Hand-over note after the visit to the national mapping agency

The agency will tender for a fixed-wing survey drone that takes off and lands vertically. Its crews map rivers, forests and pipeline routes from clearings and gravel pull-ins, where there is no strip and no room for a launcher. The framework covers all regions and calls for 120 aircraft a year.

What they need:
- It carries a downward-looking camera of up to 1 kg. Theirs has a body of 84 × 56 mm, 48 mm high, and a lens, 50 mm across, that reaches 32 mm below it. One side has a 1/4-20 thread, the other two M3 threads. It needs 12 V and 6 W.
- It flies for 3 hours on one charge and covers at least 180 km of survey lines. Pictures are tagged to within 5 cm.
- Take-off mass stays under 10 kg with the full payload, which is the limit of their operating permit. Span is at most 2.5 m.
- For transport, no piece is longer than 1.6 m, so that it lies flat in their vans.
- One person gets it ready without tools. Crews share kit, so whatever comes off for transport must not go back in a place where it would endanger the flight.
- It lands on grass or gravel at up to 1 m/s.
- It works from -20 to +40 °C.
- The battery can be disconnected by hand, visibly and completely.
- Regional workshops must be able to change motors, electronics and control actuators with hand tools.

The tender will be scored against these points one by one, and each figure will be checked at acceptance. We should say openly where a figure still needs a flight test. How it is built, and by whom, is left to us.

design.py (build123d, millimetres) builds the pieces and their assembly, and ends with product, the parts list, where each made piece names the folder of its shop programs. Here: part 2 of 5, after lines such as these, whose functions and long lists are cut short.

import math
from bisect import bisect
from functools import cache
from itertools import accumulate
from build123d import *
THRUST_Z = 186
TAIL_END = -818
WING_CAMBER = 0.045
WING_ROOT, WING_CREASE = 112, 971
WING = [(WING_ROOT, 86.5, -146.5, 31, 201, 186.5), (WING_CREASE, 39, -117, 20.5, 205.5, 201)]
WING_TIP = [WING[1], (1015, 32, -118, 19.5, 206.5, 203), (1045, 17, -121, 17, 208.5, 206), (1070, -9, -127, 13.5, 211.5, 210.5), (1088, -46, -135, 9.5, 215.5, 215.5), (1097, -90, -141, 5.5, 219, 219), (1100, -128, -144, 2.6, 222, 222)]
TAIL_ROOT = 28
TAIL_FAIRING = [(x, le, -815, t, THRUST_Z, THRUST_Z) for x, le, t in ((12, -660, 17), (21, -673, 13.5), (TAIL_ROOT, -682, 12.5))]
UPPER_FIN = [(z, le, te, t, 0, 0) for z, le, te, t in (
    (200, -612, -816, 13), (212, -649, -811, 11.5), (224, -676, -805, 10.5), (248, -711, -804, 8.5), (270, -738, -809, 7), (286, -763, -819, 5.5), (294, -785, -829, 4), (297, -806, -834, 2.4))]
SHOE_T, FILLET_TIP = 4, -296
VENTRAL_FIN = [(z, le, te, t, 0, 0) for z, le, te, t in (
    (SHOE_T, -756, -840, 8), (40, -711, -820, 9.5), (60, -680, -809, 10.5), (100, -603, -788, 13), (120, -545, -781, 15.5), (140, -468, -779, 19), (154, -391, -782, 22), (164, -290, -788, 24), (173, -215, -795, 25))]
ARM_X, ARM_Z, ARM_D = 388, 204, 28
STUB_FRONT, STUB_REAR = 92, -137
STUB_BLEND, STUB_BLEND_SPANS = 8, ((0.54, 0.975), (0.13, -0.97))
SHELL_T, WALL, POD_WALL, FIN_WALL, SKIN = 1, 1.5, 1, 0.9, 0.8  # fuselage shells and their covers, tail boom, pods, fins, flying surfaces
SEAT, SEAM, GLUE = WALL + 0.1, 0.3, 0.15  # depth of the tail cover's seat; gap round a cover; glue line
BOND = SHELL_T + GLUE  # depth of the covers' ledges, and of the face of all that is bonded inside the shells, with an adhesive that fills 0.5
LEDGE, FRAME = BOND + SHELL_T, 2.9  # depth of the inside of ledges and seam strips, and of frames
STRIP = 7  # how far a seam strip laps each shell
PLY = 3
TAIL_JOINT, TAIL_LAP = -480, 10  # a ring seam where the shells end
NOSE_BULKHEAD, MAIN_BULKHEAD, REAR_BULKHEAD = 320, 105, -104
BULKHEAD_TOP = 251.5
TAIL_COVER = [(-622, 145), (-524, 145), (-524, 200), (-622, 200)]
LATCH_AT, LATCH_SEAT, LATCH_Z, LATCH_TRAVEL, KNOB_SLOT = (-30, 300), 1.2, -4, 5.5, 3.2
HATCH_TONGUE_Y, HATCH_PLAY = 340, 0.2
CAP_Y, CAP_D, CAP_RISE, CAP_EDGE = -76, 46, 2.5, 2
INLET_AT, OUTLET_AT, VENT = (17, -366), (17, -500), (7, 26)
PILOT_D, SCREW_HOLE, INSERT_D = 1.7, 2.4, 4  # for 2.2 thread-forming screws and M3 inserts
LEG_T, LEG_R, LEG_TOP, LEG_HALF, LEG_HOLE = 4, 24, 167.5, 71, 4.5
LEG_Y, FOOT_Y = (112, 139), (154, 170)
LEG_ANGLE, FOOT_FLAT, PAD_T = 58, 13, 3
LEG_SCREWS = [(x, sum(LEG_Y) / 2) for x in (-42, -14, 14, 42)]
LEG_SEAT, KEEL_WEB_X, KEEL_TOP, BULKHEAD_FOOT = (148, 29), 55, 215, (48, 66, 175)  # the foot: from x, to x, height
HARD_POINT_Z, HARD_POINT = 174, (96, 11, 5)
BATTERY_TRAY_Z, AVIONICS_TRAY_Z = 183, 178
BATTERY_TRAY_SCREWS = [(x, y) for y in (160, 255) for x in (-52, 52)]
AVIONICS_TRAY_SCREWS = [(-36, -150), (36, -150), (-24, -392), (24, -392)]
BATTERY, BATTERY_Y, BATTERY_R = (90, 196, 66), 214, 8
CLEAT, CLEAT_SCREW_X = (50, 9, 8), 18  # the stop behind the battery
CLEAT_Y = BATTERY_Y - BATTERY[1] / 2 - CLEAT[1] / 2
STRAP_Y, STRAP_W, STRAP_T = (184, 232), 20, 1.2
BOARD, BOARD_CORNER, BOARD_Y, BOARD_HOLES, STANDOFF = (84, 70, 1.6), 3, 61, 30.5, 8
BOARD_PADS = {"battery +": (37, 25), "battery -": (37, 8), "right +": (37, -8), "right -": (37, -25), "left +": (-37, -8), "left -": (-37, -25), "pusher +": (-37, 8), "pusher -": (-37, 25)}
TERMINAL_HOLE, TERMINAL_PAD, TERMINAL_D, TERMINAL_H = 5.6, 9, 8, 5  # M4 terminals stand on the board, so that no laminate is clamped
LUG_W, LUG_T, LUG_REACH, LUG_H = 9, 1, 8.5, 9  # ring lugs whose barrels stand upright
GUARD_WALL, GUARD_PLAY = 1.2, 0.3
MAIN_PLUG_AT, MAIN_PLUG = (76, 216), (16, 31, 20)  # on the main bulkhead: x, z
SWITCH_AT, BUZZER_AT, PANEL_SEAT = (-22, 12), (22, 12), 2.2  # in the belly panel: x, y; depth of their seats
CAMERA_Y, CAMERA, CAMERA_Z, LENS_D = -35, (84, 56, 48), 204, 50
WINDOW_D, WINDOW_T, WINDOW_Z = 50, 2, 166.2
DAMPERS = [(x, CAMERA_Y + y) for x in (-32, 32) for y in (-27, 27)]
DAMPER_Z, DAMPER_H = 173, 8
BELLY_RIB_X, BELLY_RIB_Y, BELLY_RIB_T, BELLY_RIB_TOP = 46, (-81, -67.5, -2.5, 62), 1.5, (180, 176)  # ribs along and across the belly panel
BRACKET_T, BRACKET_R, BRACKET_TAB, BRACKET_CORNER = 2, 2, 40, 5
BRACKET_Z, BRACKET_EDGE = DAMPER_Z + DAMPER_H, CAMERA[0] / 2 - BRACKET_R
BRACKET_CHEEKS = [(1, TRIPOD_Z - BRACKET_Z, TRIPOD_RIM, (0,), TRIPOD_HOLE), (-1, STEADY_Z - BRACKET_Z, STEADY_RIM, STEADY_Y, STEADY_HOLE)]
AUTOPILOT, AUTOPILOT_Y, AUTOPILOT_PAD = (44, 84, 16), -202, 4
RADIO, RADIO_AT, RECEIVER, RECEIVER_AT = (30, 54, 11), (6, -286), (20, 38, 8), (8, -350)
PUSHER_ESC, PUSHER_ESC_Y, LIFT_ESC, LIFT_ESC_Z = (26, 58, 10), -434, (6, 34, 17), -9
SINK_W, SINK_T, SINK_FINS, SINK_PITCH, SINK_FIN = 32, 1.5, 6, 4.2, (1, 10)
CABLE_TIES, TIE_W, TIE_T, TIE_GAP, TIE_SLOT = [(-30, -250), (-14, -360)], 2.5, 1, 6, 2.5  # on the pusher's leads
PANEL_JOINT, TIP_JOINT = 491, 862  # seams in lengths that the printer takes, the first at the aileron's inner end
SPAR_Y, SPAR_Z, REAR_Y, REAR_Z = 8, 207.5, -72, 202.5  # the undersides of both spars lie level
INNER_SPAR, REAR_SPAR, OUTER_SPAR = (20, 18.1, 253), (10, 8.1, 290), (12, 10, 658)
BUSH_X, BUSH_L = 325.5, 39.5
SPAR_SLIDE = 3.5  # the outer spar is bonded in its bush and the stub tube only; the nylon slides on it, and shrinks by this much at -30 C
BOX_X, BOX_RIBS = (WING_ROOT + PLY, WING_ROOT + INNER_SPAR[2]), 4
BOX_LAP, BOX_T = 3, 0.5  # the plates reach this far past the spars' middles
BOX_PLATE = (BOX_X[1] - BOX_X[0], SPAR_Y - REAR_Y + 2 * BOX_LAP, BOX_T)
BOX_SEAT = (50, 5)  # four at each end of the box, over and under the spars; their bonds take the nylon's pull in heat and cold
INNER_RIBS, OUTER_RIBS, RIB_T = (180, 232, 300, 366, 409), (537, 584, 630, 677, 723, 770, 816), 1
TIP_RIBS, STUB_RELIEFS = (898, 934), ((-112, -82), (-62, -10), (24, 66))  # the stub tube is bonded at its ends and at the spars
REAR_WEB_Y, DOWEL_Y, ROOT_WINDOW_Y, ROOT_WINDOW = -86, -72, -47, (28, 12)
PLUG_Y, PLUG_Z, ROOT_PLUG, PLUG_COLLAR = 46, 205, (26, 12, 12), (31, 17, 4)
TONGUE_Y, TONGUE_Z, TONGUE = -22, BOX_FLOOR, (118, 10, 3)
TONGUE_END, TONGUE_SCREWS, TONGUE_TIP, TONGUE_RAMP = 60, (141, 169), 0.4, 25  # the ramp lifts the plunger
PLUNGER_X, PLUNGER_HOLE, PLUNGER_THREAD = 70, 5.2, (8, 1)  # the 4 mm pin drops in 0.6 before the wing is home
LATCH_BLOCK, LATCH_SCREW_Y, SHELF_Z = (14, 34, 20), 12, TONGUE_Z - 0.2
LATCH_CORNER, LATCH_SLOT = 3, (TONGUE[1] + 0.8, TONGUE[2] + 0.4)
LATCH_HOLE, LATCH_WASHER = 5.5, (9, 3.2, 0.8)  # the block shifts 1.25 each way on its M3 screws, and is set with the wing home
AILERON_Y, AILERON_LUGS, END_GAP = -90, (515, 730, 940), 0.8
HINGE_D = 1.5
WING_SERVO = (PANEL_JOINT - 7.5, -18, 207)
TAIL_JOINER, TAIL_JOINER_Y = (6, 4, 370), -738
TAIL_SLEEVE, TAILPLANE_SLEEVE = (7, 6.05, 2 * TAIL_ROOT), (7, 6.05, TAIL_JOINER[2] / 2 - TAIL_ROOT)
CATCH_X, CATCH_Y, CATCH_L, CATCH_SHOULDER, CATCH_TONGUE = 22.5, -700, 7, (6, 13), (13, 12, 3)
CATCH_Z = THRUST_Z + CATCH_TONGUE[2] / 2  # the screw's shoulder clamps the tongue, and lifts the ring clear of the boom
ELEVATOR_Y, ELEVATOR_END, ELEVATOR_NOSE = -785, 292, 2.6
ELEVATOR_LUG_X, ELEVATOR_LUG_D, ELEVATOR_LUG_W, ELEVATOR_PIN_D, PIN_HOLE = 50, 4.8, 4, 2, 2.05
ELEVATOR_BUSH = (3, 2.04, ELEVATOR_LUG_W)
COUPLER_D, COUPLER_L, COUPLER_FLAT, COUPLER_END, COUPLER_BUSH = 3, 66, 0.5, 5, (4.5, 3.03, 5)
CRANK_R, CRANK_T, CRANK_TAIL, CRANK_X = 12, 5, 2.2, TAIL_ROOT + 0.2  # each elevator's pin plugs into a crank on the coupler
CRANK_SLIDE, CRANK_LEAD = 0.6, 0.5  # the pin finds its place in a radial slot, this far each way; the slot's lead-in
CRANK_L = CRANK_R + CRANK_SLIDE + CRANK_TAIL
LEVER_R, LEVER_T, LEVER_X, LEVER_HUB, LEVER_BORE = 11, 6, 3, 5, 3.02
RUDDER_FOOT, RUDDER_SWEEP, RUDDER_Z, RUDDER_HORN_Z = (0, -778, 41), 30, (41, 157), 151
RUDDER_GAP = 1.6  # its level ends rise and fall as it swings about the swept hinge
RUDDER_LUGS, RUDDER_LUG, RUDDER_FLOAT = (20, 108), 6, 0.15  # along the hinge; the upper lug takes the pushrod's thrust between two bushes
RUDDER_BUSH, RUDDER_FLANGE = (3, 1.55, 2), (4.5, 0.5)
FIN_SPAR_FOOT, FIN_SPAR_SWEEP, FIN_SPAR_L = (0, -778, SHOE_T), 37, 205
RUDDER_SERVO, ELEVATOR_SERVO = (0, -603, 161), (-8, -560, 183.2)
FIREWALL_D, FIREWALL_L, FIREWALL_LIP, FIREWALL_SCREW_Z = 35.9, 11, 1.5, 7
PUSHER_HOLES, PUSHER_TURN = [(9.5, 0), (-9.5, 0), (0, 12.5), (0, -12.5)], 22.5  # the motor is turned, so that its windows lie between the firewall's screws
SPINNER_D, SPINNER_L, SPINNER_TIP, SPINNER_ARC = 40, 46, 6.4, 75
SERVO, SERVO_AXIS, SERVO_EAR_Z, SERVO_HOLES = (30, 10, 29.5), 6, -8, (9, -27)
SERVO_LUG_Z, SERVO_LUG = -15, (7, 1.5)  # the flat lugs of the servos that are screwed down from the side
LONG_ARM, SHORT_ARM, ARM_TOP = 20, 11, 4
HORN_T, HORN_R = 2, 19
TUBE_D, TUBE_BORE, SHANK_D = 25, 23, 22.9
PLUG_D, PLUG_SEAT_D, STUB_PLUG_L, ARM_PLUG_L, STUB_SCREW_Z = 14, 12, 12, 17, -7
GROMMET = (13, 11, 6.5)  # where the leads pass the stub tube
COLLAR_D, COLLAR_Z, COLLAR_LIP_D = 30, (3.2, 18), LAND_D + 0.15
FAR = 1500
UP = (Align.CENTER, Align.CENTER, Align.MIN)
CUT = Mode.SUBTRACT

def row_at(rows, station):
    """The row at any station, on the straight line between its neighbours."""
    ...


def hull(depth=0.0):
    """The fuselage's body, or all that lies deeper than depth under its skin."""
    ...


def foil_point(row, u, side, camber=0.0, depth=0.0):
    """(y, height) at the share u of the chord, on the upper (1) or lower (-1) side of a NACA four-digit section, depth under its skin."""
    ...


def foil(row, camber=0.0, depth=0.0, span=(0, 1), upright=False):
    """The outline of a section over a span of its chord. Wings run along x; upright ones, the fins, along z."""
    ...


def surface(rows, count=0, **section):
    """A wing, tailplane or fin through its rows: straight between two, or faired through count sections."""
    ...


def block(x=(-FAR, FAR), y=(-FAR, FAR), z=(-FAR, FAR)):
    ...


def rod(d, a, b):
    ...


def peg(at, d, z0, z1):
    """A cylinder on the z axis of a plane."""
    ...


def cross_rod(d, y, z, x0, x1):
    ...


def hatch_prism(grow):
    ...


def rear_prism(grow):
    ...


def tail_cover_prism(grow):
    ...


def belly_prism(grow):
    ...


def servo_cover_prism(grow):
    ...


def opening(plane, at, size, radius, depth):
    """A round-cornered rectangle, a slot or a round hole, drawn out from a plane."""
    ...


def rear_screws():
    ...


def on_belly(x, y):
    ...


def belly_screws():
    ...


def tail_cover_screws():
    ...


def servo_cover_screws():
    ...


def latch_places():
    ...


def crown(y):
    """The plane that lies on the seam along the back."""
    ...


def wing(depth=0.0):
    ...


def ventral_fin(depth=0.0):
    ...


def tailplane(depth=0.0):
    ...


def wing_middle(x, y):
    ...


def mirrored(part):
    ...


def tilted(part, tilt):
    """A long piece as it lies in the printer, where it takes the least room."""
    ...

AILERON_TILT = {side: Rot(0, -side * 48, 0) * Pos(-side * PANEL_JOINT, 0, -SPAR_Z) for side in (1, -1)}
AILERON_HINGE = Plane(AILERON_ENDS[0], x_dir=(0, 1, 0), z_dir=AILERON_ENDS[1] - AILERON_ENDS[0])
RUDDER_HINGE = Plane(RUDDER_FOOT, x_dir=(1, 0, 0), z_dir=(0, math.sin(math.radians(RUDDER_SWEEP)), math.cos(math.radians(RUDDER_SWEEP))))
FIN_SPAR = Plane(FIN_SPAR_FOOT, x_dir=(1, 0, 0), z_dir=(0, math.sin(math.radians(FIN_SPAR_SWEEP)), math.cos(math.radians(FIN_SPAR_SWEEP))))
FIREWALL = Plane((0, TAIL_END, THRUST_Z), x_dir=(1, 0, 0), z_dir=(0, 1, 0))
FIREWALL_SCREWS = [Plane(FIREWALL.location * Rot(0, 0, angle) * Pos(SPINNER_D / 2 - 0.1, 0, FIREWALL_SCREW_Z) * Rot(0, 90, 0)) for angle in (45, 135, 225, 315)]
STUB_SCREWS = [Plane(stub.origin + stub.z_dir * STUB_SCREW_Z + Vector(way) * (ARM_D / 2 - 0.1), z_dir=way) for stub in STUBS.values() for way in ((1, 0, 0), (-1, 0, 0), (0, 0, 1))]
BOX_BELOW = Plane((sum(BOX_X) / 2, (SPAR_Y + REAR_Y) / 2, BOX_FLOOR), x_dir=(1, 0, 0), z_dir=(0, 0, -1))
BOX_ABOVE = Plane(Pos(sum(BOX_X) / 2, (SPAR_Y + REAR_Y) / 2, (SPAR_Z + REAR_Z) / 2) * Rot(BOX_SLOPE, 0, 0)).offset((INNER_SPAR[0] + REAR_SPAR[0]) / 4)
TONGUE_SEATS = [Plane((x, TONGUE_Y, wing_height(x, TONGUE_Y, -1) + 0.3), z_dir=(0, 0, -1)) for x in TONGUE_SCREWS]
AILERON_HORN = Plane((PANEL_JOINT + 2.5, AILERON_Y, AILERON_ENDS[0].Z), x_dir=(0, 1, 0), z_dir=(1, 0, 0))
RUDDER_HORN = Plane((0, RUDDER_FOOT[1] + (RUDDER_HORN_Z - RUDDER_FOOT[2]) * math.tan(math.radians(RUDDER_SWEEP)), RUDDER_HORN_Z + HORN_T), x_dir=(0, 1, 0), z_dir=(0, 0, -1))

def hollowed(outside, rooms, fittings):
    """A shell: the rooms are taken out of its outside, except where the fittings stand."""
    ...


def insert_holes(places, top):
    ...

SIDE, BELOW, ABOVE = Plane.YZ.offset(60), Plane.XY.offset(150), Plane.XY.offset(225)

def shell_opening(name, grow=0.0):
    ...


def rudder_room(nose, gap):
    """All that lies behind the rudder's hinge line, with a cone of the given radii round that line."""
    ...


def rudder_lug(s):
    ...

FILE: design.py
def make_tail_section():
    length, beyond = block(y=(-900, TAIL_JOINT)), block(y=(TAIL_END + 13, TAIL_JOINT + TAIL_LAP + 5))
    fairing = surface(TAIL_FAIRING)
    fin_room = surface(UPPER_FIN[:-2], 10, upright=True, depth=FIN_WALL, span=(0.08, 0.8))
    bosses = [peg(at, 11, -7, 0) for at in tail_cover_screws()]
    rudder_post = (RUDDER_HINGE.location * block((-20, 20), (-150, 7), (-80, 160))) & block(z=(0, RUDDER_Z[1] + 2))
    posts = [cross_rod(4, y, TAIL_COVER[0][1] - 4, -15, 15) for y in (-600, -573, -546)]  # tie the fin's skins together under the opening
    fittings = [*bosses, *posts, rudder_post, block(z=(0, 11)), block((-15, 15), (-672, -652), (152, 160)),
                block((SERVO[1] / 2 + 1.2, SERVO[1] / 2 + 2.7), (-620, -572), (160, 215)), block((-2, 40), (-572, -530), (175.5, 177)),  # web and shelf for the servos
                cross_rod(TAIL_SLEEVE[0] + 2.4, TAIL_JOINER_Y, THRUST_Z, -30, 30),
                cross_rod(7, ELEVATOR_Y, THRUST_Z, -30, -9), cross_rod(7, ELEVATOR_Y, THRUST_Z, LEVER_X + LEVER_T + 0.5, 30),
                *(block((side * 14, side * 30), (CATCH_Y - 8, CATCH_Y + 8), (178, 198)) for side in (1, -1))]
    with BuildPart() as tail:
        outside = (hull() & length).fuse(ventral_fin() & length).fuse(surface(UPPER_FIN, 14, upright=True)).fuse(fairing).fuse(fairing.mirror(Plane.YZ))
        spigot = hull(BOND) & block(y=(TAIL_JOINT - 2, TAIL_JOINT + TAIL_LAP))
        rooms = [hull(WALL) & block(y=(TAIL_END + 13, TAIL_JOINT - 4)), hull(FRAME) & block(y=(TAIL_JOINT - 6, TAIL_JOINT + TAIL_LAP + 5)), ventral_fin(FIN_WALL) & beyond, fin_room]
        add(hollowed(outside.fuse(spigot), rooms, fittings))
        add(tail_cover_prism(0) - hull(SEAT) - ventral_fin(FIN_WALL + 0.1), mode=CUT)
        add([peg(at, PILOT_D, -8, 0) for at in tail_cover_screws()], mode=CUT)
        add(rudder_room((4.2, 5.6), 0), mode=CUT)
        add([rudder_lug(s) for s in RUDDER_LUGS])
        add(peg(RUDDER_HINGE, HINGE_D + 0.1, -50, 141), mode=CUT)
        add(peg(FIN_SPAR, 5.2, -5, FIN_SPAR_L), mode=CUT)
        add([cross_rod(TAIL_SLEEVE[0] + GLUE, TAIL_JOINER_Y, THRUST_Z, -40, 40), cross_rod(COUPLER_D + 0.5, ELEVATOR_Y, THRUST_Z, -40, 40)], mode=CUT)
        for side in (1, -1):  # pocket for the tailplane's tongue with the catch through it, seat of the coupler's bush, and air outlet
            x = side * CATCH_X
            add(block((side * 15.5, side * 30), (CATCH_Y - 6.2, CATCH_Y + 6.2), (CATCH_Z - CATCH_TONGUE[2], CATCH_Z + 0.5)), mode=CUT)
            add([rod(CATCH_SHOULDER[0] + 0.5, (x, CATCH_Y, CATCH_Z), (x, CATCH_Y, 210)), rod(3.3, (x, CATCH_Y, 180), (x, CATCH_Y, 200)), rod(INSERT_D, (x, CATCH_Y, 170), (x, CATCH_Y, THRUST_Z - 2.2))], mode=CUT)
            add(cross_rod(COUPLER_BUSH[0] + 0.1, ELEVATOR_Y, THRUST_Z, side * (TAIL_ROOT - COUPLER_BUSH[2]), side * 40), mode=CUT)
            add(opening(BELOW, (side * OUTLET_AT[0], OUTLET_AT[1]), VENT, VENT[0], 25), mode=CUT)
        add(peg(FIREWALL, FIREWALL_D + 0.2, -1, 14), mode=CUT)
        add([countersunk(at, 3) for at in FIREWALL_SCREWS], mode=CUT)
    return tail.part


def countersunk(at, d, depth=6):
    """The hole for a countersunk screw whose head lies in the plane."""
    hole, head = 0.55 * d, 1.12 * d
    return Solid.make_cone(hole, head + 2, head + 2 - hole, at.offset(hole - head)).fuse(peg(at, 2 * hole, -depth, -0.5))


def screw_seats(places, head, hole):
    return [peg(at, head, -0.2, 3).fuse(peg(at, hole, -4, 0)) for at in places]


def make_hatch():
    with BuildPart() as hatch:
        add(hull() & hatch_prism(-SEAM))
        add(hull(SHELL_T), mode=CUT)
        add([opening(at.offset(-3), (-LATCH_TRAVEL / 2, 0), (LATCH_TRAVEL + KNOB_SLOT, KNOB_SLOT), KNOB_SLOT, 6) for at in latch_places()], mode=CUT)
    return hatch.part


def make_hatch_tongue():
    """Its ramped tip draws the hatch down onto the ledge; x runs aft along the crown."""
    at = crown(HATCH_TONGUE_Y).location
    blade = Face(Wire.make_polygon([(x, -6, z) for x, z in ((12, 0), (-9, 0), (-18, -4.2), (-18, -5.5), (12, -5.5))]))
    with BuildPart() as tongue:
        add(at * block((-4, 12), (-6, 6), (-5.5, 0)) & hull(BOND))
        add(at * Solid.extrude(blade, (0, 12, 0)) & hull(LEDGE + HATCH_PLAY))
    return tongue.part


def make_rear_panel():
    with BuildPart() as panel:
        add((hull() & rear_prism(-SEAM)) - hull(SHELL_T))
        add(screw_seats(rear_screws(), 4.6, SCREW_HOLE), mode=CUT)
    return panel.part


def make_belly_panel():
    """A grid of ribs carries the camera from its dampers to the screws."""
    half, (along_top, across_top) = BELLY_RIB_T / 2, BELLY_RIB_TOP
    ribs = [*(block((x - half, x + half), (BELLY_RIB_Y[0] - half, BELLY_RIB_Y[-1] + half), (150, along_top)) for x in (BELLY_RIB_X, -BELLY_RIB_X)),
            *(block((-BELLY_RIB_X, BELLY_RIB_X), (y - half, y + half), (150, across_top)) for y in BELLY_RIB_Y)]
    with BuildPart() as panel:
        add((hull() & belly_prism(-SEAM)) - hull(SHELL_T))
        add(ribs[0].fuse(*ribs[1:]) & hull(SHELL_T / 2))
        with BuildSketch(Plane.XY.offset(WINDOW_Z - 0.5)):
            with Locations((0, CAMERA_Y)):
                Circle(WINDOW_D / 2 + 3)
        extrude(amount=WINDOW_T)
        with BuildSketch(Plane.XY.offset(WINDOW_Z - 0.3)):
            with Locations(*DAMPERS):
                Circle(5)
        extrude(amount=DAMPER_Z - WINDOW_Z + 0.3)
        with Locations((0, CAMERA_Y, WINDOW_Z + WINDOW_T)):  # camera window
            CounterBoreHole(WINDOW_D / 2 - 3, WINDOW_D / 2 + 0.15, WINDOW_T, 10)
        for spot, hole in ((SWITCH_AT, 6.5), (BUZZER_AT, 3)):  # button and sound hole
            add(peg(on_belly(*spot), 16, -PANEL_SEAT, -0.6))
            add(peg(on_belly(*spot), hole, -5, 2), mode=CUT)
        add(insert_holes(DAMPERS, DAMPER_Z), mode=CUT)
        add(screw_seats(belly_screws(), 6.1, 3.3), mode=CUT)
    return panel.part


def make_tail_cover():
    outline = tail_cover_prism(-SEAM)
    with BuildPart() as cover:
        add((hull() & outline).fuse(ventral_fin() & outline) - hull(WALL) - ventral_fin(FIN_WALL))
        add(block((-20, 0), (RUDDER_SERVO[1] - 9, RUDDER_SERVO[1] + 9), (RUDDER_SERVO[2] - ARM_TOP - 0.7, RUDDER_SERVO[2] - 0.8)), mode=CUT)
        add(screw_seats(tail_cover_screws(), 4.6, SCREW_HOLE), mode=CUT)
    return cover.part


def make_receiver_cap():
    at = crown(CAP_Y)
    with BuildPart() as cap:
        with BuildSketch(at.offset(CAP_RISE)):
            Circle(CAP_D / 2 - 1)
        extrude(amount=-CAP_RISE - 6)
        fillet(cap.edges().filter_by(GeomType.CIRCLE).sort_by(Axis.Z)[-1], CAP_EDGE)
        add(hull() & shell_opening("receiver cap", -SEAM))
        add([hull(SHELL_T), peg(at, CAP_D - 5, -7, CAP_RISE - SHELL_T)], mode=CUT)
    return cap.part


def bulkhead_outline(y, depth):
    """The smaller of the fuselage's sections at a bulkhead's two faces, as a chain of arcs, with the height as the sketch's y."""
    slab = hull(depth) & block((0, FAR), (y, y + PLY))
    rim = slab.faces().filter_by(Plane.XZ).sort_by(SortBy.AREA)[0].edges().sort_by(SortBy.LENGTH)[-1]
    right = rim.positions([k / 48 for k in range(49)])
    with BuildSketch() as outline:
        with BuildLine():
            for side in (1, -1):
                for k in range(0, 48, 2):
                    ThreePointArc(*((side * round(point.X, 4), point.Z) for point in right[k:k + 3]))
        make_face()
    return outline.sketch


def make_nose_bulkhead():
    with BuildPart() as bulkhead:
        with BuildSketch():
            add(bulkhead_outline(NOSE_BULKHEAD, BOND))
            with Locations((0, BULKHEAD_TOP + 50)):
                Rectangle(300, 100, mode=CUT)
            with Locations((-46, 205), (46, 205)):
                Circle(17, mode=CUT)
            with Locations((0, 215)):
                RectangleRounded(36, 26, 8, mode=CUT)
        extrude(amount=PLY)
    return bulkhead.part


def make_main_bulkhead():
    foot_from, foot_to, foot_z = BULKHEAD_FOOT
    with BuildPart() as bulkhead:
        with BuildSketch():
            add(bulkhead_outline(MAIN_BULKHEAD - PLY / 2, BOND))
            with Locations((0, BULKHEAD_TOP + 50)):
                Rectangle(300, 100, mode=CUT)
            with Locations((0, BATTERY_TRAY_Z + 50)):
                RectangleRounded(124, 100, 3, mode=CUT)
            with Locations(MAIN_PLUG_AT):
                RectangleRounded(MAIN_PLUG[0] + 0.2, MAIN_PLUG[1] + 0.2, 1, mode=CUT)
            with Locations(*((side * (foot_from + foot_to) / 2, foot_z) for side in (1, -1))):  # it stands on the keel's feet
                Rectangle(foot_to - foot_from + 0.4, 20, align=(Align.CENTER, Align.MAX), mode=CUT)
        extrude(amount=PLY)
    return bulkhead.part


def make_rear_bulkhead():
    with BuildPart() as bulkhead:
        with BuildSketch():
            add(bulkhead_outline(REAR_BULKHEAD - PLY / 2, BOND))
            add(bulkhead_outline(REAR_BULKHEAD - PLY / 2, 11), mode=CUT)
            with Locations((0, crown(REAR_BULKHEAD - PLY / 2).origin.Z - LEDGE - 0.6)):  # for the seam strip
                Rectangle(2 * STRIP + 0.4, 10, align=(Align.CENTER, Align.MIN), mode=CUT)
        extrude(amount=PLY)
    return bulkhead.part


def make_tail_bulkhead():
    with BuildPart() as bulkhead:
        with BuildSketch():
            add(bulkhead_outline(TAIL_JOINT - PLY / 2, FRAME + GLUE))
            add(bulkhead_outline(TAIL_JOINT - PLY / 2, 8), mode=CUT)
        extrude(amount=PLY)
    return bulkhead.part


def make_battery_tray():
    right = [(44, BOARD_Y - 37), (44, 125), (58, 145), (58, 266), (46, 314)]
    with BuildPart() as tray:
        with BuildSketch() as outline:
            Polygon(*right, *((-x, y) for x, y in reversed(right)), align=None)
            fillet(outline.vertices(), 5)
            with Locations(*BATTERY_TRAY_SCREWS, (CLEAT_SCREW_X, CLEAT_Y), (-CLEAT_SCREW_X, CLEAT_Y)):
                Circle(1.7, mode=CUT)
            with Locations((0, BOARD_Y)):
                with GridLocations(BOARD_HOLES, BOARD_HOLES, 2, 2):
                    Circle(1.7, mode=CUT)
            with Locations(*((side * (BATTERY[0] / 2 + 1), y) for side in (1, -1) for y in STRAP_Y)):
                SlotOverall(STRAP_W + 4, 3.5, rotation=90, mode=CUT)
            for y, length in ((137, 34), (184, 34), (226, 36), (284, 40)):
                with Locations((0, y)):
                    RectangleRounded(68, length, 8, mode=CUT)
            with Locations((0, BOARD_Y)):
                with GridLocations(58, 0, 2, 1):
                    RectangleRounded(16, 58, 6, mode=CUT)
        extrude(amount=PLY)
    return tray.part


def make_avionics_tray():
    right = [(22, -469), (31, -392), (42, -250), (42, -143)]
    with BuildPart() as tray:
        with BuildSketch() as outline:
            Polygon(*right, *((-x, y) for x, y in reversed(right)), align=None)
            fillet(outline.vertices(), 5)
            with Locations(*AVIONICS_TRAY_SCREWS):
                Circle(1.7, mode=CUT)
            with Locations((0, AUTOPILOT_Y)):
                RectangleRounded(70, 48, 8, mode=CUT)
            with Locations(RADIO_AT):
                RectangleRounded(40, 36, 8, mode=CUT)
            with Locations(RECEIVER_AT):
                RectangleRounded(26, 22, 6, mode=CUT)
            with Locations((0, AVIONICS_TRAY_SCREWS[2][1] + 4)):
                RectangleRounded(34, 20, 6, mode=CUT)
            with Locations((0, (RADIO_AT[1] + RECEIVER_AT[1]) / 2)):
                RectangleRounded(54, 16, 6, mode=CUT)
            with Locations((0, PUSHER_ESC_Y)):  # the cooling plate's fins hang through it, in the air from the inlets
                RectangleRounded(SINK_FINS * SINK_PITCH, PUSHER_ESC[1] + 1, 1, mode=CUT)
            with Locations(*CABLE_TIES):
                with GridLocations(TIE_GAP + TIE_SLOT, 0, 2, 1):
                    SlotOverall(TIE_W + 3, TIE_SLOT, rotation=90, mode=CUT)
        extrude(amount=PLY)
    return tray.part


def leg_slant():
    """The plane of the right leg's underside, with x down the leg from its upper bend, and the length of that straight part."""
    sin, cos = math.sin(math.radians(LEG_ANGLE)), math.cos(math.radians(LEG_ANGLE))
    start = Vector(LEG_HALF + LEG_R * sin, 0, LEG_TOP - LEG_T - LEG_R * (1 - cos))
    return Plane(start, x_dir=(cos, 0, -sin), z_dir=(sin, 0, cos)), (start.Z - PAD_T - (LEG_R + LEG_T) * (1 - cos)) / sin


def leg_ankle():
    """The centre of the bend above the right foot."""
    slant, length = leg_slant()
    return slant.from_local_coords((length, 0, LEG_R + LEG_T))


def make_leg_bow():
    (slant, length), ankle = leg_slant(), leg_ankle()
    with BuildPart() as bow:
        add(block((0, LEG_HALF), LEG_Y, (LEG_TOP - LEG_T, LEG_TOP)))
        revolve(bow.faces().sort_by(Axis.X)[-1], Axis((LEG_HALF, 0, LEG_TOP - LEG_T - LEG_R), (0, 1, 0)), LEG_ANGLE)
        with BuildSketch(slant):
            Polygon((0, LEG_Y[0]), (length, FOOT_Y[0]), (length, FOOT_Y[1]), (0, LEG_Y[1]), align=None)
        extrude(amount=LEG_T)
        foot = block((ankle.X, ankle.X + FOOT_FLAT), FOOT_Y, (PAD_T, PAD_T + LEG_T))
        add(foot)
        revolve(foot.faces().sort_by(Axis.X)[0], Axis(ankle, (0, 1, 0)), LEG_ANGLE)
        mirror(about=Plane.YZ)
        with Locations(*((x, y, LEG_TOP) for x, y in LEG_SCREWS)):
            Hole(LEG_HOLE / 2, LEG_T)
    return bow.part


def make_hard_point():
    with BuildPart() as bar:
        with BuildSketch():
            RectangleRounded(*HARD_POINT[:2], 3)
            with Locations(*((x, 0) for x, _ in LEG_SCREWS)):
                Circle(2, mode=CUT)
        extrude(amount=HARD_POINT[2])
    return bar.part


def make_fin_shoe():
    _, front, back, thick, _, _ = VENTRAL_FIN[0]
    with BuildPart() as shoe:
        with BuildSketch():
            with Locations((0, front - 5)):
                Circle(thick / 2 - 1)
            with Locations((0, front - 26)):
                Circle(thick / 2)
            with Locations((0, back)):
                Circle(1.5)
            make_hull()
        extrude(amount=SHOE_T)
    return shoe.part


def make_camera_window():
    with BuildPart() as window:
        Cylinder(WINDOW_D / 2, WINDOW_T, align=UP)
    return window.part


def bracket_base():
    with BuildSketch() as base:
        RectangleRounded(2 * BRACKET_EDGE, 66, BRACKET_CORNER)
        RectangleRounded(LENS_D + 4, LENS_D + 4, 10, mode=CUT)
        with Locations(*((x, y - CAMERA_Y) for x, y in DAMPERS)):
            Circle(1.7, mode=CUT)
    return base.sketch

def make_camera_bracket():
    """A U that holds the camera by both sides, each cheek beside two dampers."""
    bend_top = BRACKET_T + BRACKET_R
    with BuildPart() as bracket:
        extrude(bracket_base(), BRACKET_T)
        for side, height, rim, holes, hole_d in BRACKET_CHEEKS:
            edge = Plane((side * BRACKET_EDGE, 0, 0), x_dir=(0, side, 0), z_dir=(side, 0, 0))
            with BuildSketch(edge):
                Rectangle(BRACKET_TAB, BRACKET_T, align=(Align.CENTER, Align.MIN))
            revolve(axis=Axis((side * BRACKET_EDGE, 0, bend_top), (0, -side, 0)), revolution_arc=90)
            with BuildSketch(edge.offset(BRACKET_R)) as cheek:
                with Locations((0, bend_top)):
                    Rectangle(BRACKET_TAB, height + rim - bend_top, align=(Align.CENTER, Align.MIN))
                fillet(cheek.vertices().group_by(Axis.Y)[-1], BRACKET_CORNER)
                with Locations(*((y, height) for y in holes)):
                    Circle(hole_d / 2, mode=CUT)
            extrude(amount=BRACKET_T)
    return bracket.part


def pad(width, length, thick, radius=3):
    with BuildPart() as sheet:
        with BuildSketch():
            RectangleRounded(width, length, radius)
        extrude(amount=thick)
    return sheet.part


def make_autopilot_pad():
    return pad(AUTOPILOT[0], 16, AUTOPILOT_PAD)


def make_battery_stop():
    return pad(50, 40, NOSE_BULKHEAD - BATTERY_Y - BATTERY[1] / 2)


def make_battery_cleat():
    with BuildPart() as cleat:
        with BuildSketch():
            RectangleRounded(*CLEAT[:2], 2)
        extrude(amount=CLEAT[2])
        chamfer(cleat.edges().group_by(Axis.Z)[-1], 1)
        with Locations((CLEAT_SCREW_X, 0), (-CLEAT_SCREW_X, 0)):
            Cylinder(INSERT_D / 2, 6.5, align=UP, mode=CUT)
    return cleat.part


def sink_section():
    """A finned section, with the top of the tray at 0."""
    thick, deep = SINK_FIN
    fins = [(k - (SINK_FINS - 1) / 2) * SINK_PITCH for k in range(SINK_FINS)]
    comb = [corner for x in fins for corner in ((x - thick / 2, 0), (x - thick / 2, -deep), (x + thick / 2, -deep), (x + thick / 2, 0))]
    return [(-SINK_W / 2, 0), *comb, (SINK_W / 2, 0), (SINK_W / 2, SINK_T), (-SINK_W / 2, SINK_T)]


def make_pusher_cooling_plate():
    with BuildPart() as sink:
        with BuildSketch():
            Polygon(*sink_section(), align=None)
        extrude(amount=PUSHER_ESC[1] / 2, both=True)
    return sink.part


def make_power_board():
    with BuildPart() as board:
        with BuildSketch():
            RectangleRounded(*BOARD[:2], BOARD_CORNER)
            with GridLocations(BOARD_HOLES, BOARD_HOLES, 2, 2):
                Circle(1.6, mode=CUT)
            with Locations(*BOARD_PADS.values()):
                Circle(TERMINAL_HOLE / 2, mode=CUT)
        extrude(amount=BOARD[2])
    return board.part


def make_terminal_guard():
    """Each lug lies in a pocket of its own, which keeps it from turning and from its neighbours; x runs outward from the terminals' row."""
    rows, room = [y for x, y in BOARD_PADS.values() if x > 0], LUG_W / 2 + GUARD_PLAY
    pockets = [(-room, y) for y in rows]
    with BuildPart() as guard:
        with BuildSketch():
            with Locations(((LUG_REACH - room) / 2, 0)):
                Rectangle(LUG_REACH + room, max(rows) - min(rows))
        extrude(amount=GUARD_WALL)
        with BuildSketch():
            with Locations(*pockets):
                SlotCenterPoint((0, 0), (LUG_REACH + room, 0), 2 * (room + GUARD_WALL))
        extrude(amount=TERMINAL_H + LUG_H)
        with BuildSketch(Plane.XY.offset(GUARD_WALL)):
            with Locations(*pockets):
                SlotCenterPoint((0, 0), (LUG_REACH + room, 0), 2 * room)
        extrude(amount=TERMINAL_H + LUG_H, mode=CUT)
        with BuildSketch():
            with Locations(*pockets):
                SlotCenterPoint((0, 0), (room, 0), TERMINAL_D + 2 * GUARD_PLAY)
        extrude(amount=GUARD_WALL, mode=CUT)
        split(bisect_by=Plane.YZ.offset(-room))
    return guard.part


def make_latch_block():
    with BuildPart() as latch:
        with BuildSketch():
            RectangleRounded(*LATCH_BLOCK[:2], LATCH_CORNER)
        extrude(amount=LATCH_BLOCK[2])
        Box(LATCH_BLOCK[0], *LATCH_SLOT, align=UP, mode=CUT)
        with Locations((0, 0, LATCH_BLOCK[2])):
            Hole(PLUNGER_THREAD[0] / 2)
            with Locations((0, LATCH_SCREW_Y), (0, -LATCH_SCREW_Y)):
                Hole(LATCH_HOLE / 2)
    return latch.part


# ======== Wings ========
def rib(x, thick=RIB_T):
    """A rib with windows ahead of the spar and behind it, for the cables and to let the powder out."""
    row = row_at(WING, x)
    share = lambda y: (row[1] - y) / (row[1] - row[2])
    spans = [(0.05, share(SPAR_Y + (13 if x < PANEL_JOINT else 9))), (share(SPAR_Y - 13), share(REAR_Y + 8))]
    if x < PANEL_JOINT:
        spans.append((share(REAR_WEB_Y - 3), 0.86))
    windows = [Solid.extrude(Face(foil((x - 1, *row[1:]), WING_CAMBER, 3.2, span)), (thick + 2, 0, 0)) for span in spans]
    return block((x, x + thick), (-150, 90), (180, 230)).cut(*windows)


def dowel_place(x):
    return Plane((x, DOWEL_Y, wing_middle(x, DOWEL_Y)), z_dir=(1, 0, 0))


def blend_section(side, root, sink=0.15):
    """Where a ball stands that touches stub and skin, and the fillet's section under it, whose edges are sunk a little into both. root: the signed square root of the chord's share."""
    across = reach = ARM_D / 2 + STUB_BLEND - sink
    for _ in range(3):  # the wing tapers, so its section is taken where the ball stands
        skin, ball = (Vector(0, *foil_point(row_at(WING, ARM_X + side * across), root ** 2, math.copysign(1, root), WING_CAMBER, depth)) for depth in (sink, sink - STUB_BLEND))
        across = math.sqrt(reach ** 2 - (ball.Z - ARM_Z) ** 2)
    skin.X = ball.X = ARM_X + side * across
    down, inward = (skin - ball).normalized(), Vector(-side * across, 0, ARM_Z - ball.Z).normalized()
    along = inward - down * inward.dot(down)
    buried, tip = skin + along * (across - 1) / abs(along.X) + down * (4 - 2 * abs(root)), ball + inward * STUB_BLEND
    return ball, Wire([Edge.make_three_point_arc(skin, ball + (down + inward).normalized() * STUB_BLEND, tip), Edge.make_line(tip, buried), Edge.make_line(buried, skin)])


def stub_blend(side, span, step=4):
    """A fillet along one side of the stub, through sections at even steps of the ball's way."""
    first, last = (math.copysign(math.sqrt(abs(u)), u) for u in span)
    roots = [first + (last - first) * k / 200 for k in range(201)]
    balls = [blend_section(side, root)[0] for root in roots]
    way = list(zip([0, *accumulate((b - a).length for a, b in zip(balls, balls[1:]))], roots))
    count = round(way[-1][0] / step)
    return Solid.make_loft([blend_section(side, row_at(way, way[-1][0] * k / count)[1])[1] for k in range(count + 1)])


def box_section(out, past):
    """The torsion box's corners as (y, z), out from the plates' inner faces and past the spars' middles."""
    half = (SPAR_Y - REAR_Y) / 2 + past
    corners = [plate.from_local_coords((0, way * half, out)) for plate in (BOX_BELOW, BOX_ABOVE) for way in (1, -1)]
    return [(corner.Y, corner.Z) for corner in corners]


def box_room():
    section = Wire.make_polygon([(WING_ROOT - 1, y, z) for y, z in box_section(BOX_T + GLUE, BOX_LAP + 0.3)])
    return Solid.extrude(Face(section), (BOX_X[1] + 1.5 - WING_ROOT, 0, 0))


@cache
def make_right_inner_panel():
    length = block(x=(WING_ROOT, PANEL_JOINT))
    stub = rod(ARM_D, (ARM_X, STUB_REAR, ARM_Z), (ARM_X, STUB_FRONT, ARM_Z))
    bosses = [peg(at, 6, -7, 0) for at in servo_cover_screws()]
    web = block((WING_ROOT + PLY, PANEL_JOINT), (REAR_WEB_Y - SKIN, REAR_WEB_Y), (180, 230))
    (seat_l, seat_w), (x, y, z) = BOX_SEAT, WING_SERVO
    seats = [block(span, (spar - seat_w / 2, spar + seat_w / 2), (180, 230)) for span in ((BOX_X[0], BOX_X[0] + seat_l), (BOX_X[1] - seat_l, INNER_RIBS[3])) for spar in (SPAR_Y, REAR_Y)]
    fittings = [stub, web, rib(WING_ROOT + PLY, 1.5), *map(rib, INNER_RIBS), rib(PANEL_JOINT - 1.5, 1.5), *bosses,
                servo_cover_prism(2) - wing(2), block((x - 21, x - 9), (y - 30, y + 12), (z + SERVO[1] / 2 + 1.2, 230)),
                block((TONGUE_SCREWS[0] - 6, TONGUE_SCREWS[1] + 6), (TONGUE_Y - 5, TONGUE_Y + 5), (180, TONGUE_Z)),
                *seats, peg(dowel_place(PANEL_JOINT), 6, -8, 0)]
    with BuildPart() as panel:
        outside = (wing() & length).fuse(stub).fuse(*(stub_blend(side, span) for side in (1, -1) for span in STUB_BLEND_SPANS))
        add(hollowed(outside, [wing(SKIN) & block(x=(0, PANEL_JOINT + 5))], fittings))
        add(servo_cover_prism(-2.5).cut(*bosses) & block(x=(0, PANEL_JOINT - 1.5), z=(0, z - 5.5)), mode=CUT)
        add(servo_cover_prism(0) - wing(SKIN + 0.1), mode=CUT)
        add([peg(at, PILOT_D, -8, 0) for at in servo_cover_screws()], mode=CUT)
        add(rod(TUBE_D + 0.2, (ARM_X, STUB_REAR - 20, ARM_Z), (ARM_X, STUB_FRONT + 1, ARM_Z)), mode=CUT)
        add([rod(ARM_D - 2 * SKIN, (ARM_X, start, ARM_Z), (ARM_X, end, ARM_Z)) for start, end in STUB_RELIEFS], mode=CUT)
        add(rod(COLLAR_D + 1, (ARM_X, STUB_REAR - 20, ARM_Z), (ARM_X, STUB_REAR, ARM_Z)), mode=CUT)
        add([peg(at, 5, 0, 1).fuse(peg(at, STUB_SCREW_HOLE, -3, 0.5)) for at in STUB_SCREWS], mode=CUT)
        add(cross_rod(INNER_SPAR[0] + 0.2, SPAR_Y, SPAR_Z, 100, WING_ROOT + INNER_SPAR[2] + 1.3), mode=CUT)
        add(cross_rod(OUTER_SPAR[0] + 0.2, SPAR_Y, SPAR_Z, 300, 520), mode=CUT)
        add(cross_rod(REAR_SPAR[0] + 0.2, REAR_Y, REAR_Z, 100, WING_ROOT + REAR_SPAR[2] + 1), mode=CUT)
        add(box_room(), mode=CUT)
        add(cross_rod(GROMMET[0], PLUG_Y - 4, ARM_Z + 2, ARM_X - 17, ARM_X + 17), mode=CUT)
        add([countersunk(at, 3, 12) for at in TONGUE_SEATS], mode=CUT)
        add(peg(dowel_place(PANEL_JOINT), 3.2, -6.5, 1), mode=CUT)
    return panel.part


def make_left_inner_panel():
    return mirrored(make_right_inner_panel())


def along_hinge(corners, x0, x1):
    """A prism along the aileron's hinge; corners are measured ahead of the hinge line and above it."""
    return Solid.extrude(AILERON_HINGE.offset(x0 - PANEL_JOINT) * Face(Wire.make_polygon(corners)), AILERON_HINGE.z_dir * (x1 - x0))


def hinged_length(x0, x1, ribs):
    """A length of the wing ahead of the aileron, with the lugs of its hinge."""
    fittings = [*ribs, block(y=(-200, REAR_WEB_Y - 0.5)), *(peg(dowel_place(x), 6, -8, 8) for x in (PANEL_JOINT, TIP_JOINT))]
    with BuildPart() as length:
        add(hollowed(wing() & block((x0, x1), (AILERON_Y + 2.5, 100)), [wing(SKIN)], fittings))
        for x in (x for x in AILERON_LUGS if x0 < x < x1):
            add([peg(AILERON_HINGE, 4, x - 3 - PANEL_JOINT, x + 3 - PANEL_JOINT), along_hinge([(0, 2), (0, -2), (3, -4), (3, 2)], x - 3, x + 3)])
        add(peg(AILERON_HINGE, HINGE_D + 0.2, -5, 490), mode=CUT)
        add([peg(dowel_place(x), 3.2, -6.5, 6.5) for x in (PANEL_JOINT, TIP_JOINT)], mode=CUT)
    return length.part


def spar_bore():
    return cross_rod(OUTER_SPAR[0] + 0.2, SPAR_Y, SPAR_Z, BUSH_X, BUSH_X + OUTER_SPAR[2] + SPAR_SLIDE)


@cache
def make_right_outer_panel():
    with BuildPart() as panel:
        add(hinged_length(PANEL_JOINT, TIP_JOINT, [rib(PANEL_JOINT, 1.5), *map(rib, OUTER_RIBS), rib(TIP_JOINT - 1.5, 1.5)]))
        add(spar_bore(), mode=CUT)
    return panel.part


def make_left_outer_panel():
    return mirrored(make_right_outer_panel())


@cache
def make_right_wing_tip():
    room = surface(WING_TIP[:-2], 9, camber=WING_CAMBER, depth=1.1, span=(0.055, 0.91)) & block(x=(WING_CREASE + 1.5, FAR))
    socket = cross_rod(OUTER_SPAR[0] + 2.4, SPAR_Y, SPAR_Z, WING_CREASE, BUSH_X + OUTER_SPAR[2] + SPAR_SLIDE + 1.5)
    with BuildPart() as tip:
        add(hollowed(surface(WING_TIP, 12, camber=WING_CAMBER), [room], [socket]))
        add(hinged_length(TIP_JOINT, WING_CREASE, [rib(TIP_JOINT, 1.5), *map(rib, TIP_RIBS)]))
        add([spar_bore(), *(cross_rod(11, y, wing_middle(WING_CREASE, y), WING_CREASE - 1, WING_CREASE + 2) for y in (-16, -33, -50))], mode=CUT)
    return tip.part


def make_left_wing_tip():
    return mirrored(make_right_wing_tip())


@cache
def aileron():
    x0, x1 = PANEL_JOINT + END_GAP, WING_CREASE - END_GAP
    nose = [(0.9, 4), (2, 0), (-4.2, -14), (-60, -30), (-60, 4)]  # the gap below opens for the downward travel
    room = along_hinge([(-4, 4), (-4, -3), (-7.5, -14), (-60, -30), (-60, 4)], x0 + 9, x1 + 5)
    hollow_nose = [(-1.8, 4), (-1.8, -1.8), (0.2, -1.8), (-5.2, -14), (-20, -14), (-20, 4)]
    with BuildPart() as flap:
        add((wing() & along_hinge(nose, x0 - 5, x1 + 5) & block(x=(x0, x1))) - (wing(SKIN) & room.fuse(*(along_hinge(hollow_nose, a + 8, b - 8) for a, b in zip(AILERON_LUGS, AILERON_LUGS[1:])))))
        add([along_hinge([(4, 5), (4, -16), (-2.8, -16), (-2.8, 5)], x - half, x + half) for x, half in zip(AILERON_LUGS, (3.3, 3.8, 3.8))], mode=CUT)  # the first lug locates it
        add(peg(AILERON_HINGE, HINGE_D + 0.25, -5, AILERON_LUGS[-1] + 18 - PANEL_JOINT), mode=CUT)
        for a, b in zip(AILERON_LUGS, AILERON_LUGS[1:]):  # between its knuckles the wire lies in an open groove
            add(along_hinge([(3, 0.7), (3, -0.7), (0, -0.7), (0, 0.7)], a + 15, b - 15), mode=CUT)
        add(AILERON_HORN.location * block((-18.1, -5.9), (-16, -3.4), (-0.1, HORN_T + 0.1)), mode=CUT)
    return flap.part


def make_right_aileron():
    return tilted(aileron(), AILERON_TILT[1])


def make_left_aileron():
    return tilted(mirrored(aileron()), AILERON_TILT[-1])


@cache
def make_right_servo_cover():
    x, y, _ = WING_SERVO
    with BuildPart() as cover:
        add((wing() & servo_cover_prism(-SEAM) & block(x=(0, PANEL_JOINT - SEAM))) - wing(SKIN))
        add(block((x + 1, x + ARM_TOP + 0.6), (y - 9, y + 9), (180, 205)), mode=CUT)
        add([peg(at, SCREW_HOLE, -4, 3) for at in servo_cover_screws()], mode=CUT)
    return cover.part


def make_left_servo_cover():
    return mirrored(make_right_servo_cover())


def make_root_rib():
    row = row_at(WING, WING_ROOT + PLY)
    shares = [0.016 + 0.9 * (1 - math.cos(k * math.pi / 24)) for k in range(13)]
    upper, lower = ([foil_point(row, u, side, WING_CAMBER, SKIN + GLUE) for u in shares] for side in (1, -1))
    with BuildPart() as root:
        with BuildSketch():
            with BuildLine():
                for points in (upper, lower):
                    for k in range(0, 12, 2):
                        ThreePointArc(*points[k:k + 3])
                Line(upper[0], lower[0])
                Line(upper[-1], lower[-1])
            make_face()
            with Locations((SPAR_Y, SPAR_Z)):
                Circle(INNER_SPAR[0] / 2 + 0.1, mode=CUT)
            with Locations((REAR_Y, REAR_Z)):
                Circle(REAR_SPAR[0] / 2 + 0.1, mode=CUT)
            with Locations((PLUG_Y, PLUG_Z)):
                Rectangle(ROOT_PLUG[0] + 0.2, ROOT_PLUG[1] + 0.2, mode=CUT)
            with Locations((TONGUE_Y, TONGUE_Z + TONGUE[2] / 2)):
                Rectangle(TONGUE[1] + 0.3, TONGUE[2] + 0.3, mode=CUT)
            with Locations((ROOT_WINDOW_Y, wing_middle(WING_ROOT, ROOT_WINDOW_Y))):
                SlotOverall(*ROOT_WINDOW, mode=CUT)
        extrude(amount=PLY)
    return root.part


def make_box_rib():
    """Spaces the spars and holds the plates flat; the tongue passes under the first."""
    with BuildPart() as piece:
        with BuildSketch():
            Polygon(*box_section(0, -4.5), align=None)
            for (d, *_), y, z in ((INNER_SPAR, SPAR_Y, SPAR_Z), (REAR_SPAR, REAR_Y, REAR_Z)):
                with Locations((y, z)):
                    Circle(d / 2 + 0.1, mode=CUT)
            with Locations((TONGUE_Y, TONGUE_Z)):
                Rectangle(TONGUE[1] + 0.6, 2 * TONGUE[2] + 0.6, mode=CUT)
        extrude(amount=PLY, dir=(0, 0, 1))
    return piece.part


def box_plate(holes=()):
    """The holes for the tongue's screws are drilled through those in the panel."""
    with BuildPart() as plate:
        Box(*BOX_PLATE, align=UP)
        for x in holes:
            with Locations((x - BOX_BELOW.origin.X, 0, BOX_T)):
                with Locations((0, BOX_BELOW.origin.Y - TONGUE_Y)):
                    Hole(1.65)
    return plate.part


def make_wing_tongue():
    with BuildPart() as tongue:
        with BuildSketch() as outline:
            Rectangle(*TONGUE[:2], align=(Align.MIN, Align.CENTER))
            chamfer(outline.vertices().group_by(Axis.X)[0], 2.5)
            with Locations((PLUNGER_X - TONGUE_END, 0)):
                Circle(PLUNGER_HOLE / 2, mode=CUT)
            with Locations(*((x - TONGUE_END, 0) for x in TONGUE_SCREWS)):
                Circle(1.5, mode=CUT)
        extrude(amount=TONGUE[2])
        with Locations(Pos(0, 0, TONGUE_TIP) * Rot(0, -TONGUE_RAMP, 0)):
            Box(20, 20, 5, align=UP, mode=CUT)
    return tongue.part


def turned(profile):
    """A round piece from its half section: diameter, z."""
    with BuildPart() as piece:
        with BuildSketch(Plane.XZ):
            Polygon(*((d / 2, z) for d, z in profile), align=None)
        revolve(axis=Axis.Z)
    return piece.part


def make_spar_bush():
    outside, bore = INNER_SPAR[1] - GLUE, OUTER_SPAR[0] + GLUE
    return turned([(outside - 1, BUSH_L), (outside, BUSH_L - 0.5), (outside, 0), (bore, 0), (bore, BUSH_L - 0.5), (bore + 1, BUSH_L)])


STUB_SCREW_Y, STUB_SCREW_HOLE = (STUB_FRONT + STUB_SCREW_Z, STUB_REAR - STUB_SCREW_Z), 2.8
STUB_HOLES = [(SPAR_Y, SPAR_Z, OUTER_SPAR[0] + 0.2), (REAR_Y, REAR_Z, REAR_SPAR[0] + 0.2), (PLUG_Y - 4, ARM_Z + 2, GROMMET[0]), *((y, ARM_Z, STUB_SCREW_HOLE) for y in STUB_SCREW_Y)]


def make_stub_tube():
    with BuildPart() as tube:
        with BuildSketch(Plane.XZ.offset(-STUB_FRONT)):
            Circle(TUBE_D / 2)
            Circle(TUBE_BORE / 2, mode=CUT)
        extrude(amount=STUB_FRONT - STUB_REAR)
        for y, z, d in STUB_HOLES:
            with Locations(Plane((0, y, z - ARM_Z), z_dir=(1, 0, 0))):
                Cylinder(d / 2, 2 * TUBE_D, mode=CUT)
        with Locations(*((0, y) for y in STUB_SCREW_Y)):
            Cylinder(STUB_SCREW_HOLE / 2, TUBE_D, align=UP, mode=CUT)
    return tube.part


# ======== Servo frames, horns and hinge wires ========
def frame_floor(posts):
    """About the servo's output; the servo's side lies on it. posts: the span of z in which they stand."""
    length, thick, high = SERVO
    floor = (thick / 2, thick / 2 + 1.2)
    return [block((SERVO_AXIS - length, SERVO_AXIS), floor, (-high, SERVO_EAR_Z)), block((SERVO_HOLES[1] - 3, SERVO_HOLES[0] + 3), floor, posts)]


def make_servo_frame():
    """The servo drops in from the side that the cover shuts, and its screws face that side."""
    width, thick = SERVO_LUG
    posts = (SERVO_LUG_Z - width / 2, SERVO_LUG_Z + width / 2)
    with BuildPart() as frame:
        add(frame_floor(posts))
        add([block((x - 2.9, x + 2.9), (thick / 2, SERVO[1] / 2), posts) for x in (SERVO_HOLES[0] + 0.1, SERVO_HOLES[1] - 0.1)])
        add([rod(PILOT_D, (x, 0, SERVO_LUG_Z), (x, 10, SERVO_LUG_Z)) for x in SERVO_HOLES], mode=CUT)
    return frame.part


def make_elevator_servo_frame():
    """The servo slides in along its axis, through the tail cover's opening."""
    thick = SERVO[1]
    with BuildPart() as frame:
        add(frame_floor((SERVO_EAR_Z - 7, SERVO_EAR_Z)))
        with BuildSketch(Plane.XY.offset(SERVO_EAR_Z)):
            with Locations((SERVO_HOLES[0] + 0.1, 0), (SERVO_HOLES[1] - 0.1, 0)):
                Rectangle(5.8, thick)
        extrude(amount=-7)
        with Locations(*((x, 0, SERVO_EAR_Z) for x in SERVO_HOLES)):
            Hole(PILOT_D / 2, 7)
    return frame.part


def horn(root, skin):
    """A control horn about the hinge line: x ahead, y into the surface. Its tab ends at root; the surface's skin lies at skin."""
    with BuildPart() as plate:
        with BuildSketch():
            with BuildLine():
                Polyline((1, 3.35 - HORN_R), (-6, skin), (-6, root), (-18, root), (-18, skin - 1), (-2, -2.87 - HORN_R))
                ThreePointArc((-2, -2.87 - HORN_R), (3.5, -HORN_R), (1, 3.35 - HORN_R))
            make_face()
            with Locations((0, -HORN_R)):
                Circle(1, mode=CUT)
        extrude(amount=HORN_T)
    return plate.part


def make_aileron_horn():
    return horn(-3.5, -11)


def make_rudder_horn():
    return horn(1.5, -7)


AILERON_WIRE, RUDDER_WIRE = 460, 180


def wire(length):
    with BuildPart() as piece:
        Cylinder(HINGE_D / 2, length, align=UP)
    return piece.part


def make_aileron_wire():
    return wire(AILERON_WIRE)


def make_rudder_wire():
    return wire(RUDDER_WIRE)


# ======== Tail ========
def elevator_room(nose, x0, x1):
    return block((x0, x1), (-840, ELEVATOR_Y), (170, 200)).fuse(cross_rod(2 * nose, ELEVATOR_Y, THRUST_Z, x0, x1))


def elevator_axis(d, x0, x1, aft=0):
    return cross_rod(d, ELEVATOR_Y - aft, THRUST_Z, x0, x1)


@cache
def make_right_tailplane():
    """It carries both hinges of its elevator: a lug near the root, and its own tip."""
    ribs = [block(x=(x, x + thick)).cut(*(cross_rod(4.2, y, THRUST_Z, x - 1, x + 6) for y in (-752, -762, -772))) for x, thick in ((TAIL_ROOT - 1, 3), (105, RIB_T), (TAIL_JOINER[2] / 2 - 1, 3.5))]
    (length, width, thick), lug = CATCH_TONGUE, (ELEVATOR_LUG_X - ELEVATOR_LUG_W / 2, ELEVATOR_LUG_X + ELEVATOR_LUG_W / 2)
    with BuildPart() as tongue:
        with Locations((TAIL_ROOT + 1 - length / 2, CATCH_Y, THRUST_Z)):
            Box(length, width, thick)
        chamfer(tongue.faces().sort_by(Axis.X)[0].edges(), 0.8)
        with Locations((CATCH_X, CATCH_Y, CATCH_Z)):
            Hole(1.6)
    with BuildPart() as half:
        add(hollowed(tailplane(), [tailplane(SKIN) & block((TAIL_ROOT + 1, 305), (ELEVATOR_Y + 4.5, 0))], ribs))
        add(tongue.part)
        add(elevator_room(ELEVATOR_NOSE + 1, 20, ELEVATOR_END), mode=CUT)
        add([elevator_axis(ELEVATOR_LUG_D, *lug), block(lug, (ELEVATOR_Y, ELEVATOR_Y + 4), (THRUST_Z - 2, THRUST_Z + 2))])
        add(cross_rod(TAILPLANE_SLEEVE[0] + GLUE, TAIL_JOINER_Y, THRUST_Z, 20, TAIL_ROOT + TAILPLANE_SLEEVE[2] + 0.2), mode=CUT)
        add([elevator_axis(ELEVATOR_BUSH[0] + 0.1, TAIL_ROOT, lug[1] + 1), elevator_axis(ELEVATOR_PIN_D + 0.1, ELEVATOR_END - 1, 340)], mode=CUT)
    return half.part


def make_left_tailplane():
    return mirrored(make_right_tailplane())


ELEVATOR_ROOT = CRANK_X + CRANK_T + 0.3


@cache
def make_right_elevator():
    x0, x1, lug = TAIL_ROOT + 0.5, ELEVATOR_END - 0.5, ELEVATOR_LUG_W / 2 + 0.25
    boss = block((20, ELEVATOR_ROOT + 9), (ELEVATOR_Y - CRANK_L - 1.8, 0))
    with BuildPart() as elevator:
        add(tailplane() & elevator_room(ELEVATOR_NOSE, x0, x1))
        add((tailplane(SKIN) & block(y=(-FAR, ELEVATOR_Y - 3.5))) - boss, mode=CUT)
        add(block((20, ELEVATOR_ROOT), (ELEVATOR_Y - CRANK_L - 0.8, 0)), mode=CUT)
        add(block((ELEVATOR_LUG_X - lug, ELEVATOR_LUG_X + lug), (ELEVATOR_Y - ELEVATOR_LUG_D / 2 - 0.3, 0)), mode=CUT)
        add([elevator_axis(ELEVATOR_PIN_D + 0.1, 20, ELEVATOR_ROOT + 26.5), elevator_axis(ELEVATOR_PIN_D + 0.15, x1 - 8.5, x1 + 1),
             elevator_axis(ELEVATOR_PIN_D + 0.1, 20, ELEVATOR_ROOT + 7.5, CRANK_R)], mode=CUT)
    return elevator.part


def make_left_elevator():
    return mirrored(make_right_elevator())


COUPLER_FLATS = [(-COUPLER_L / 2, COUPLER_END - COUPLER_L / 2), (LEVER_X, LEVER_X + LEVER_T), (COUPLER_L / 2 - COUPLER_END, COUPLER_L / 2)]


def make_elevator_coupler():
    with BuildPart() as coupler:
        Cylinder(COUPLER_D / 2, COUPLER_L, rotation=(0, 90, 0))
        add([block(span, (-5, COUPLER_FLAT - COUPLER_D / 2)) for span in COUPLER_FLATS], mode=CUT)
    return coupler.part


def crank_outline():
    tail = CRANK_TAIL - CRANK_L
    with BuildSketch() as outline:
        with BuildLine():
            ThreePointArc((0, -ELEVATOR_NOSE), (ELEVATOR_NOSE, 0), (0, ELEVATOR_NOSE))
            Line((0, ELEVATOR_NOSE), (tail, CRANK_TAIL))
            ThreePointArc((tail, CRANK_TAIL), (-CRANK_L, 0), (tail, -CRANK_TAIL))
            Line((tail, -CRANK_TAIL), (0, -ELEVATOR_NOSE))
        make_face()
    return outline.sketch


def make_elevator_crank():
    """Continues the elevator's nose at its root; x points forward. Its set screw is reached from behind, with the tailplane off."""
    with BuildPart() as crank:
        extrude(crank_outline(), CRANK_T, dir=(0, 0, 1))
        with BuildSketch():
            with Locations((-CRANK_R, 0)):
                SlotCenterToCenter(2 * CRANK_SLIDE, PIN_HOLE)
        extrude(amount=CRANK_T, mode=CUT)
        chamfer(crank.faces().sort_by(Axis.Z)[-1].inner_wires()[0].edges(), CRANK_LEAD)
        Hole(LEVER_BORE / 2)
        add(cross_rod(2, 0, CRANK_T / 2, -CRANK_L - 1, 0), mode=CUT)
    return crank.part


def make_elevator_lever():
    with BuildPart() as lever:
        with BuildSketch():
            with BuildLine():
                Polyline((-3, LEVER_R), (-LEVER_HUB, 3), (-LEVER_HUB, -2), (-3, -4.5), (3, -4.5), (LEVER_HUB, -2), (LEVER_HUB, 0), (3, LEVER_R))
                ThreePointArc((-3, LEVER_R), (0, LEVER_R + 3), (3, LEVER_R))
            make_face()
            Circle(LEVER_BORE / 2, mode=CUT)
            with Locations((0, LEVER_R)):
                Circle(1, mode=CUT)
        extrude(amount=LEVER_T)
        add(cross_rod(2.5, 0, LEVER_T / 2, -LEVER_HUB - 1, LEVER_HUB + 1), mode=CUT)  # set screw on the coupler's flat
    return lever.part


RUDDER_SLOTS = (RUDDER_LUG / 2 + 0.8, (RUDDER_LUG + RUDDER_FLOAT) / 2 + RUDDER_FLANGE[1])  # half their lengths
RUDDER_BUSHES = [Plane(RUDDER_HINGE.offset(RUDDER_LUGS[1] + way * RUDDER_SLOTS[1]).origin, z_dir=RUDDER_HINGE.z_dir * -way) for way in (1, -1)]


def make_rudder():
    room = ventral_fin(FIN_WALL) & (RUDDER_HINGE.location * block((-20, 20), (-150, -3.9), (-80, 160))) & block(z=(20, RUDDER_HORN_Z - 3))
    with BuildPart() as rudder:
        add((ventral_fin() & rudder_room((3.1, 3.9), RUDDER_GAP)) - room)
        add([RUDDER_HINGE.location * block((-20, 20), (-3, 10), (s - half, s + half)) for s, half in zip(RUDDER_LUGS, RUDDER_SLOTS)], mode=CUT)
        add([peg(RUDDER_HINGE, HINGE_D + 0.25, -10, 150), *(peg(at, RUDDER_BUSH[0] + 0.1, -RUDDER_BUSH[2] - 0.2, 1) for at in RUDDER_BUSHES)], mode=CUT)
        add(RUDDER_HINGE.location * block((-0.7, 0.7), (0, 6), (RUDDER_LUGS[0] + 14, RUDDER_LUGS[1] - 14)), mode=CUT)
        add(RUDDER_HORN.location * block((-18.1, -5.9), (-16, 1.6), (-0.1, HORN_T + 0.1)), mode=CUT)
    return rudder.part

FIREWALL_OUTSIDE = [(FIREWALL_D - 1, FIREWALL_L), (FIREWALL_D, FIREWALL_L - 0.5), (FIREWALL_D, 0), (SPINNER_D, 0), (SPINNER_D, -FIREWALL_LIP)]
FIREWALL_BORE, FIREWALL_CUP, FIREWALL_SEAT, FIREWALL_HOLE = 10, 28, 1.5, (3.4, 6.2)
FIREWALL_SCREW_HOLES = [Vector(hole).rotate(Axis.Z, PUSHER_TURN) for hole in PUSHER_HOLES]
# Four holes lie under the motor's windows: the first takes the phase leads in a grommet, the others let the cooling air out
FIREWALL_WINDOW, FIREWALL_WINDOWS = 7, [Vector(13, 0).rotate(Axis.Z, PUSHER_TURN + angle) for angle in (45, 135, 225, 315)]
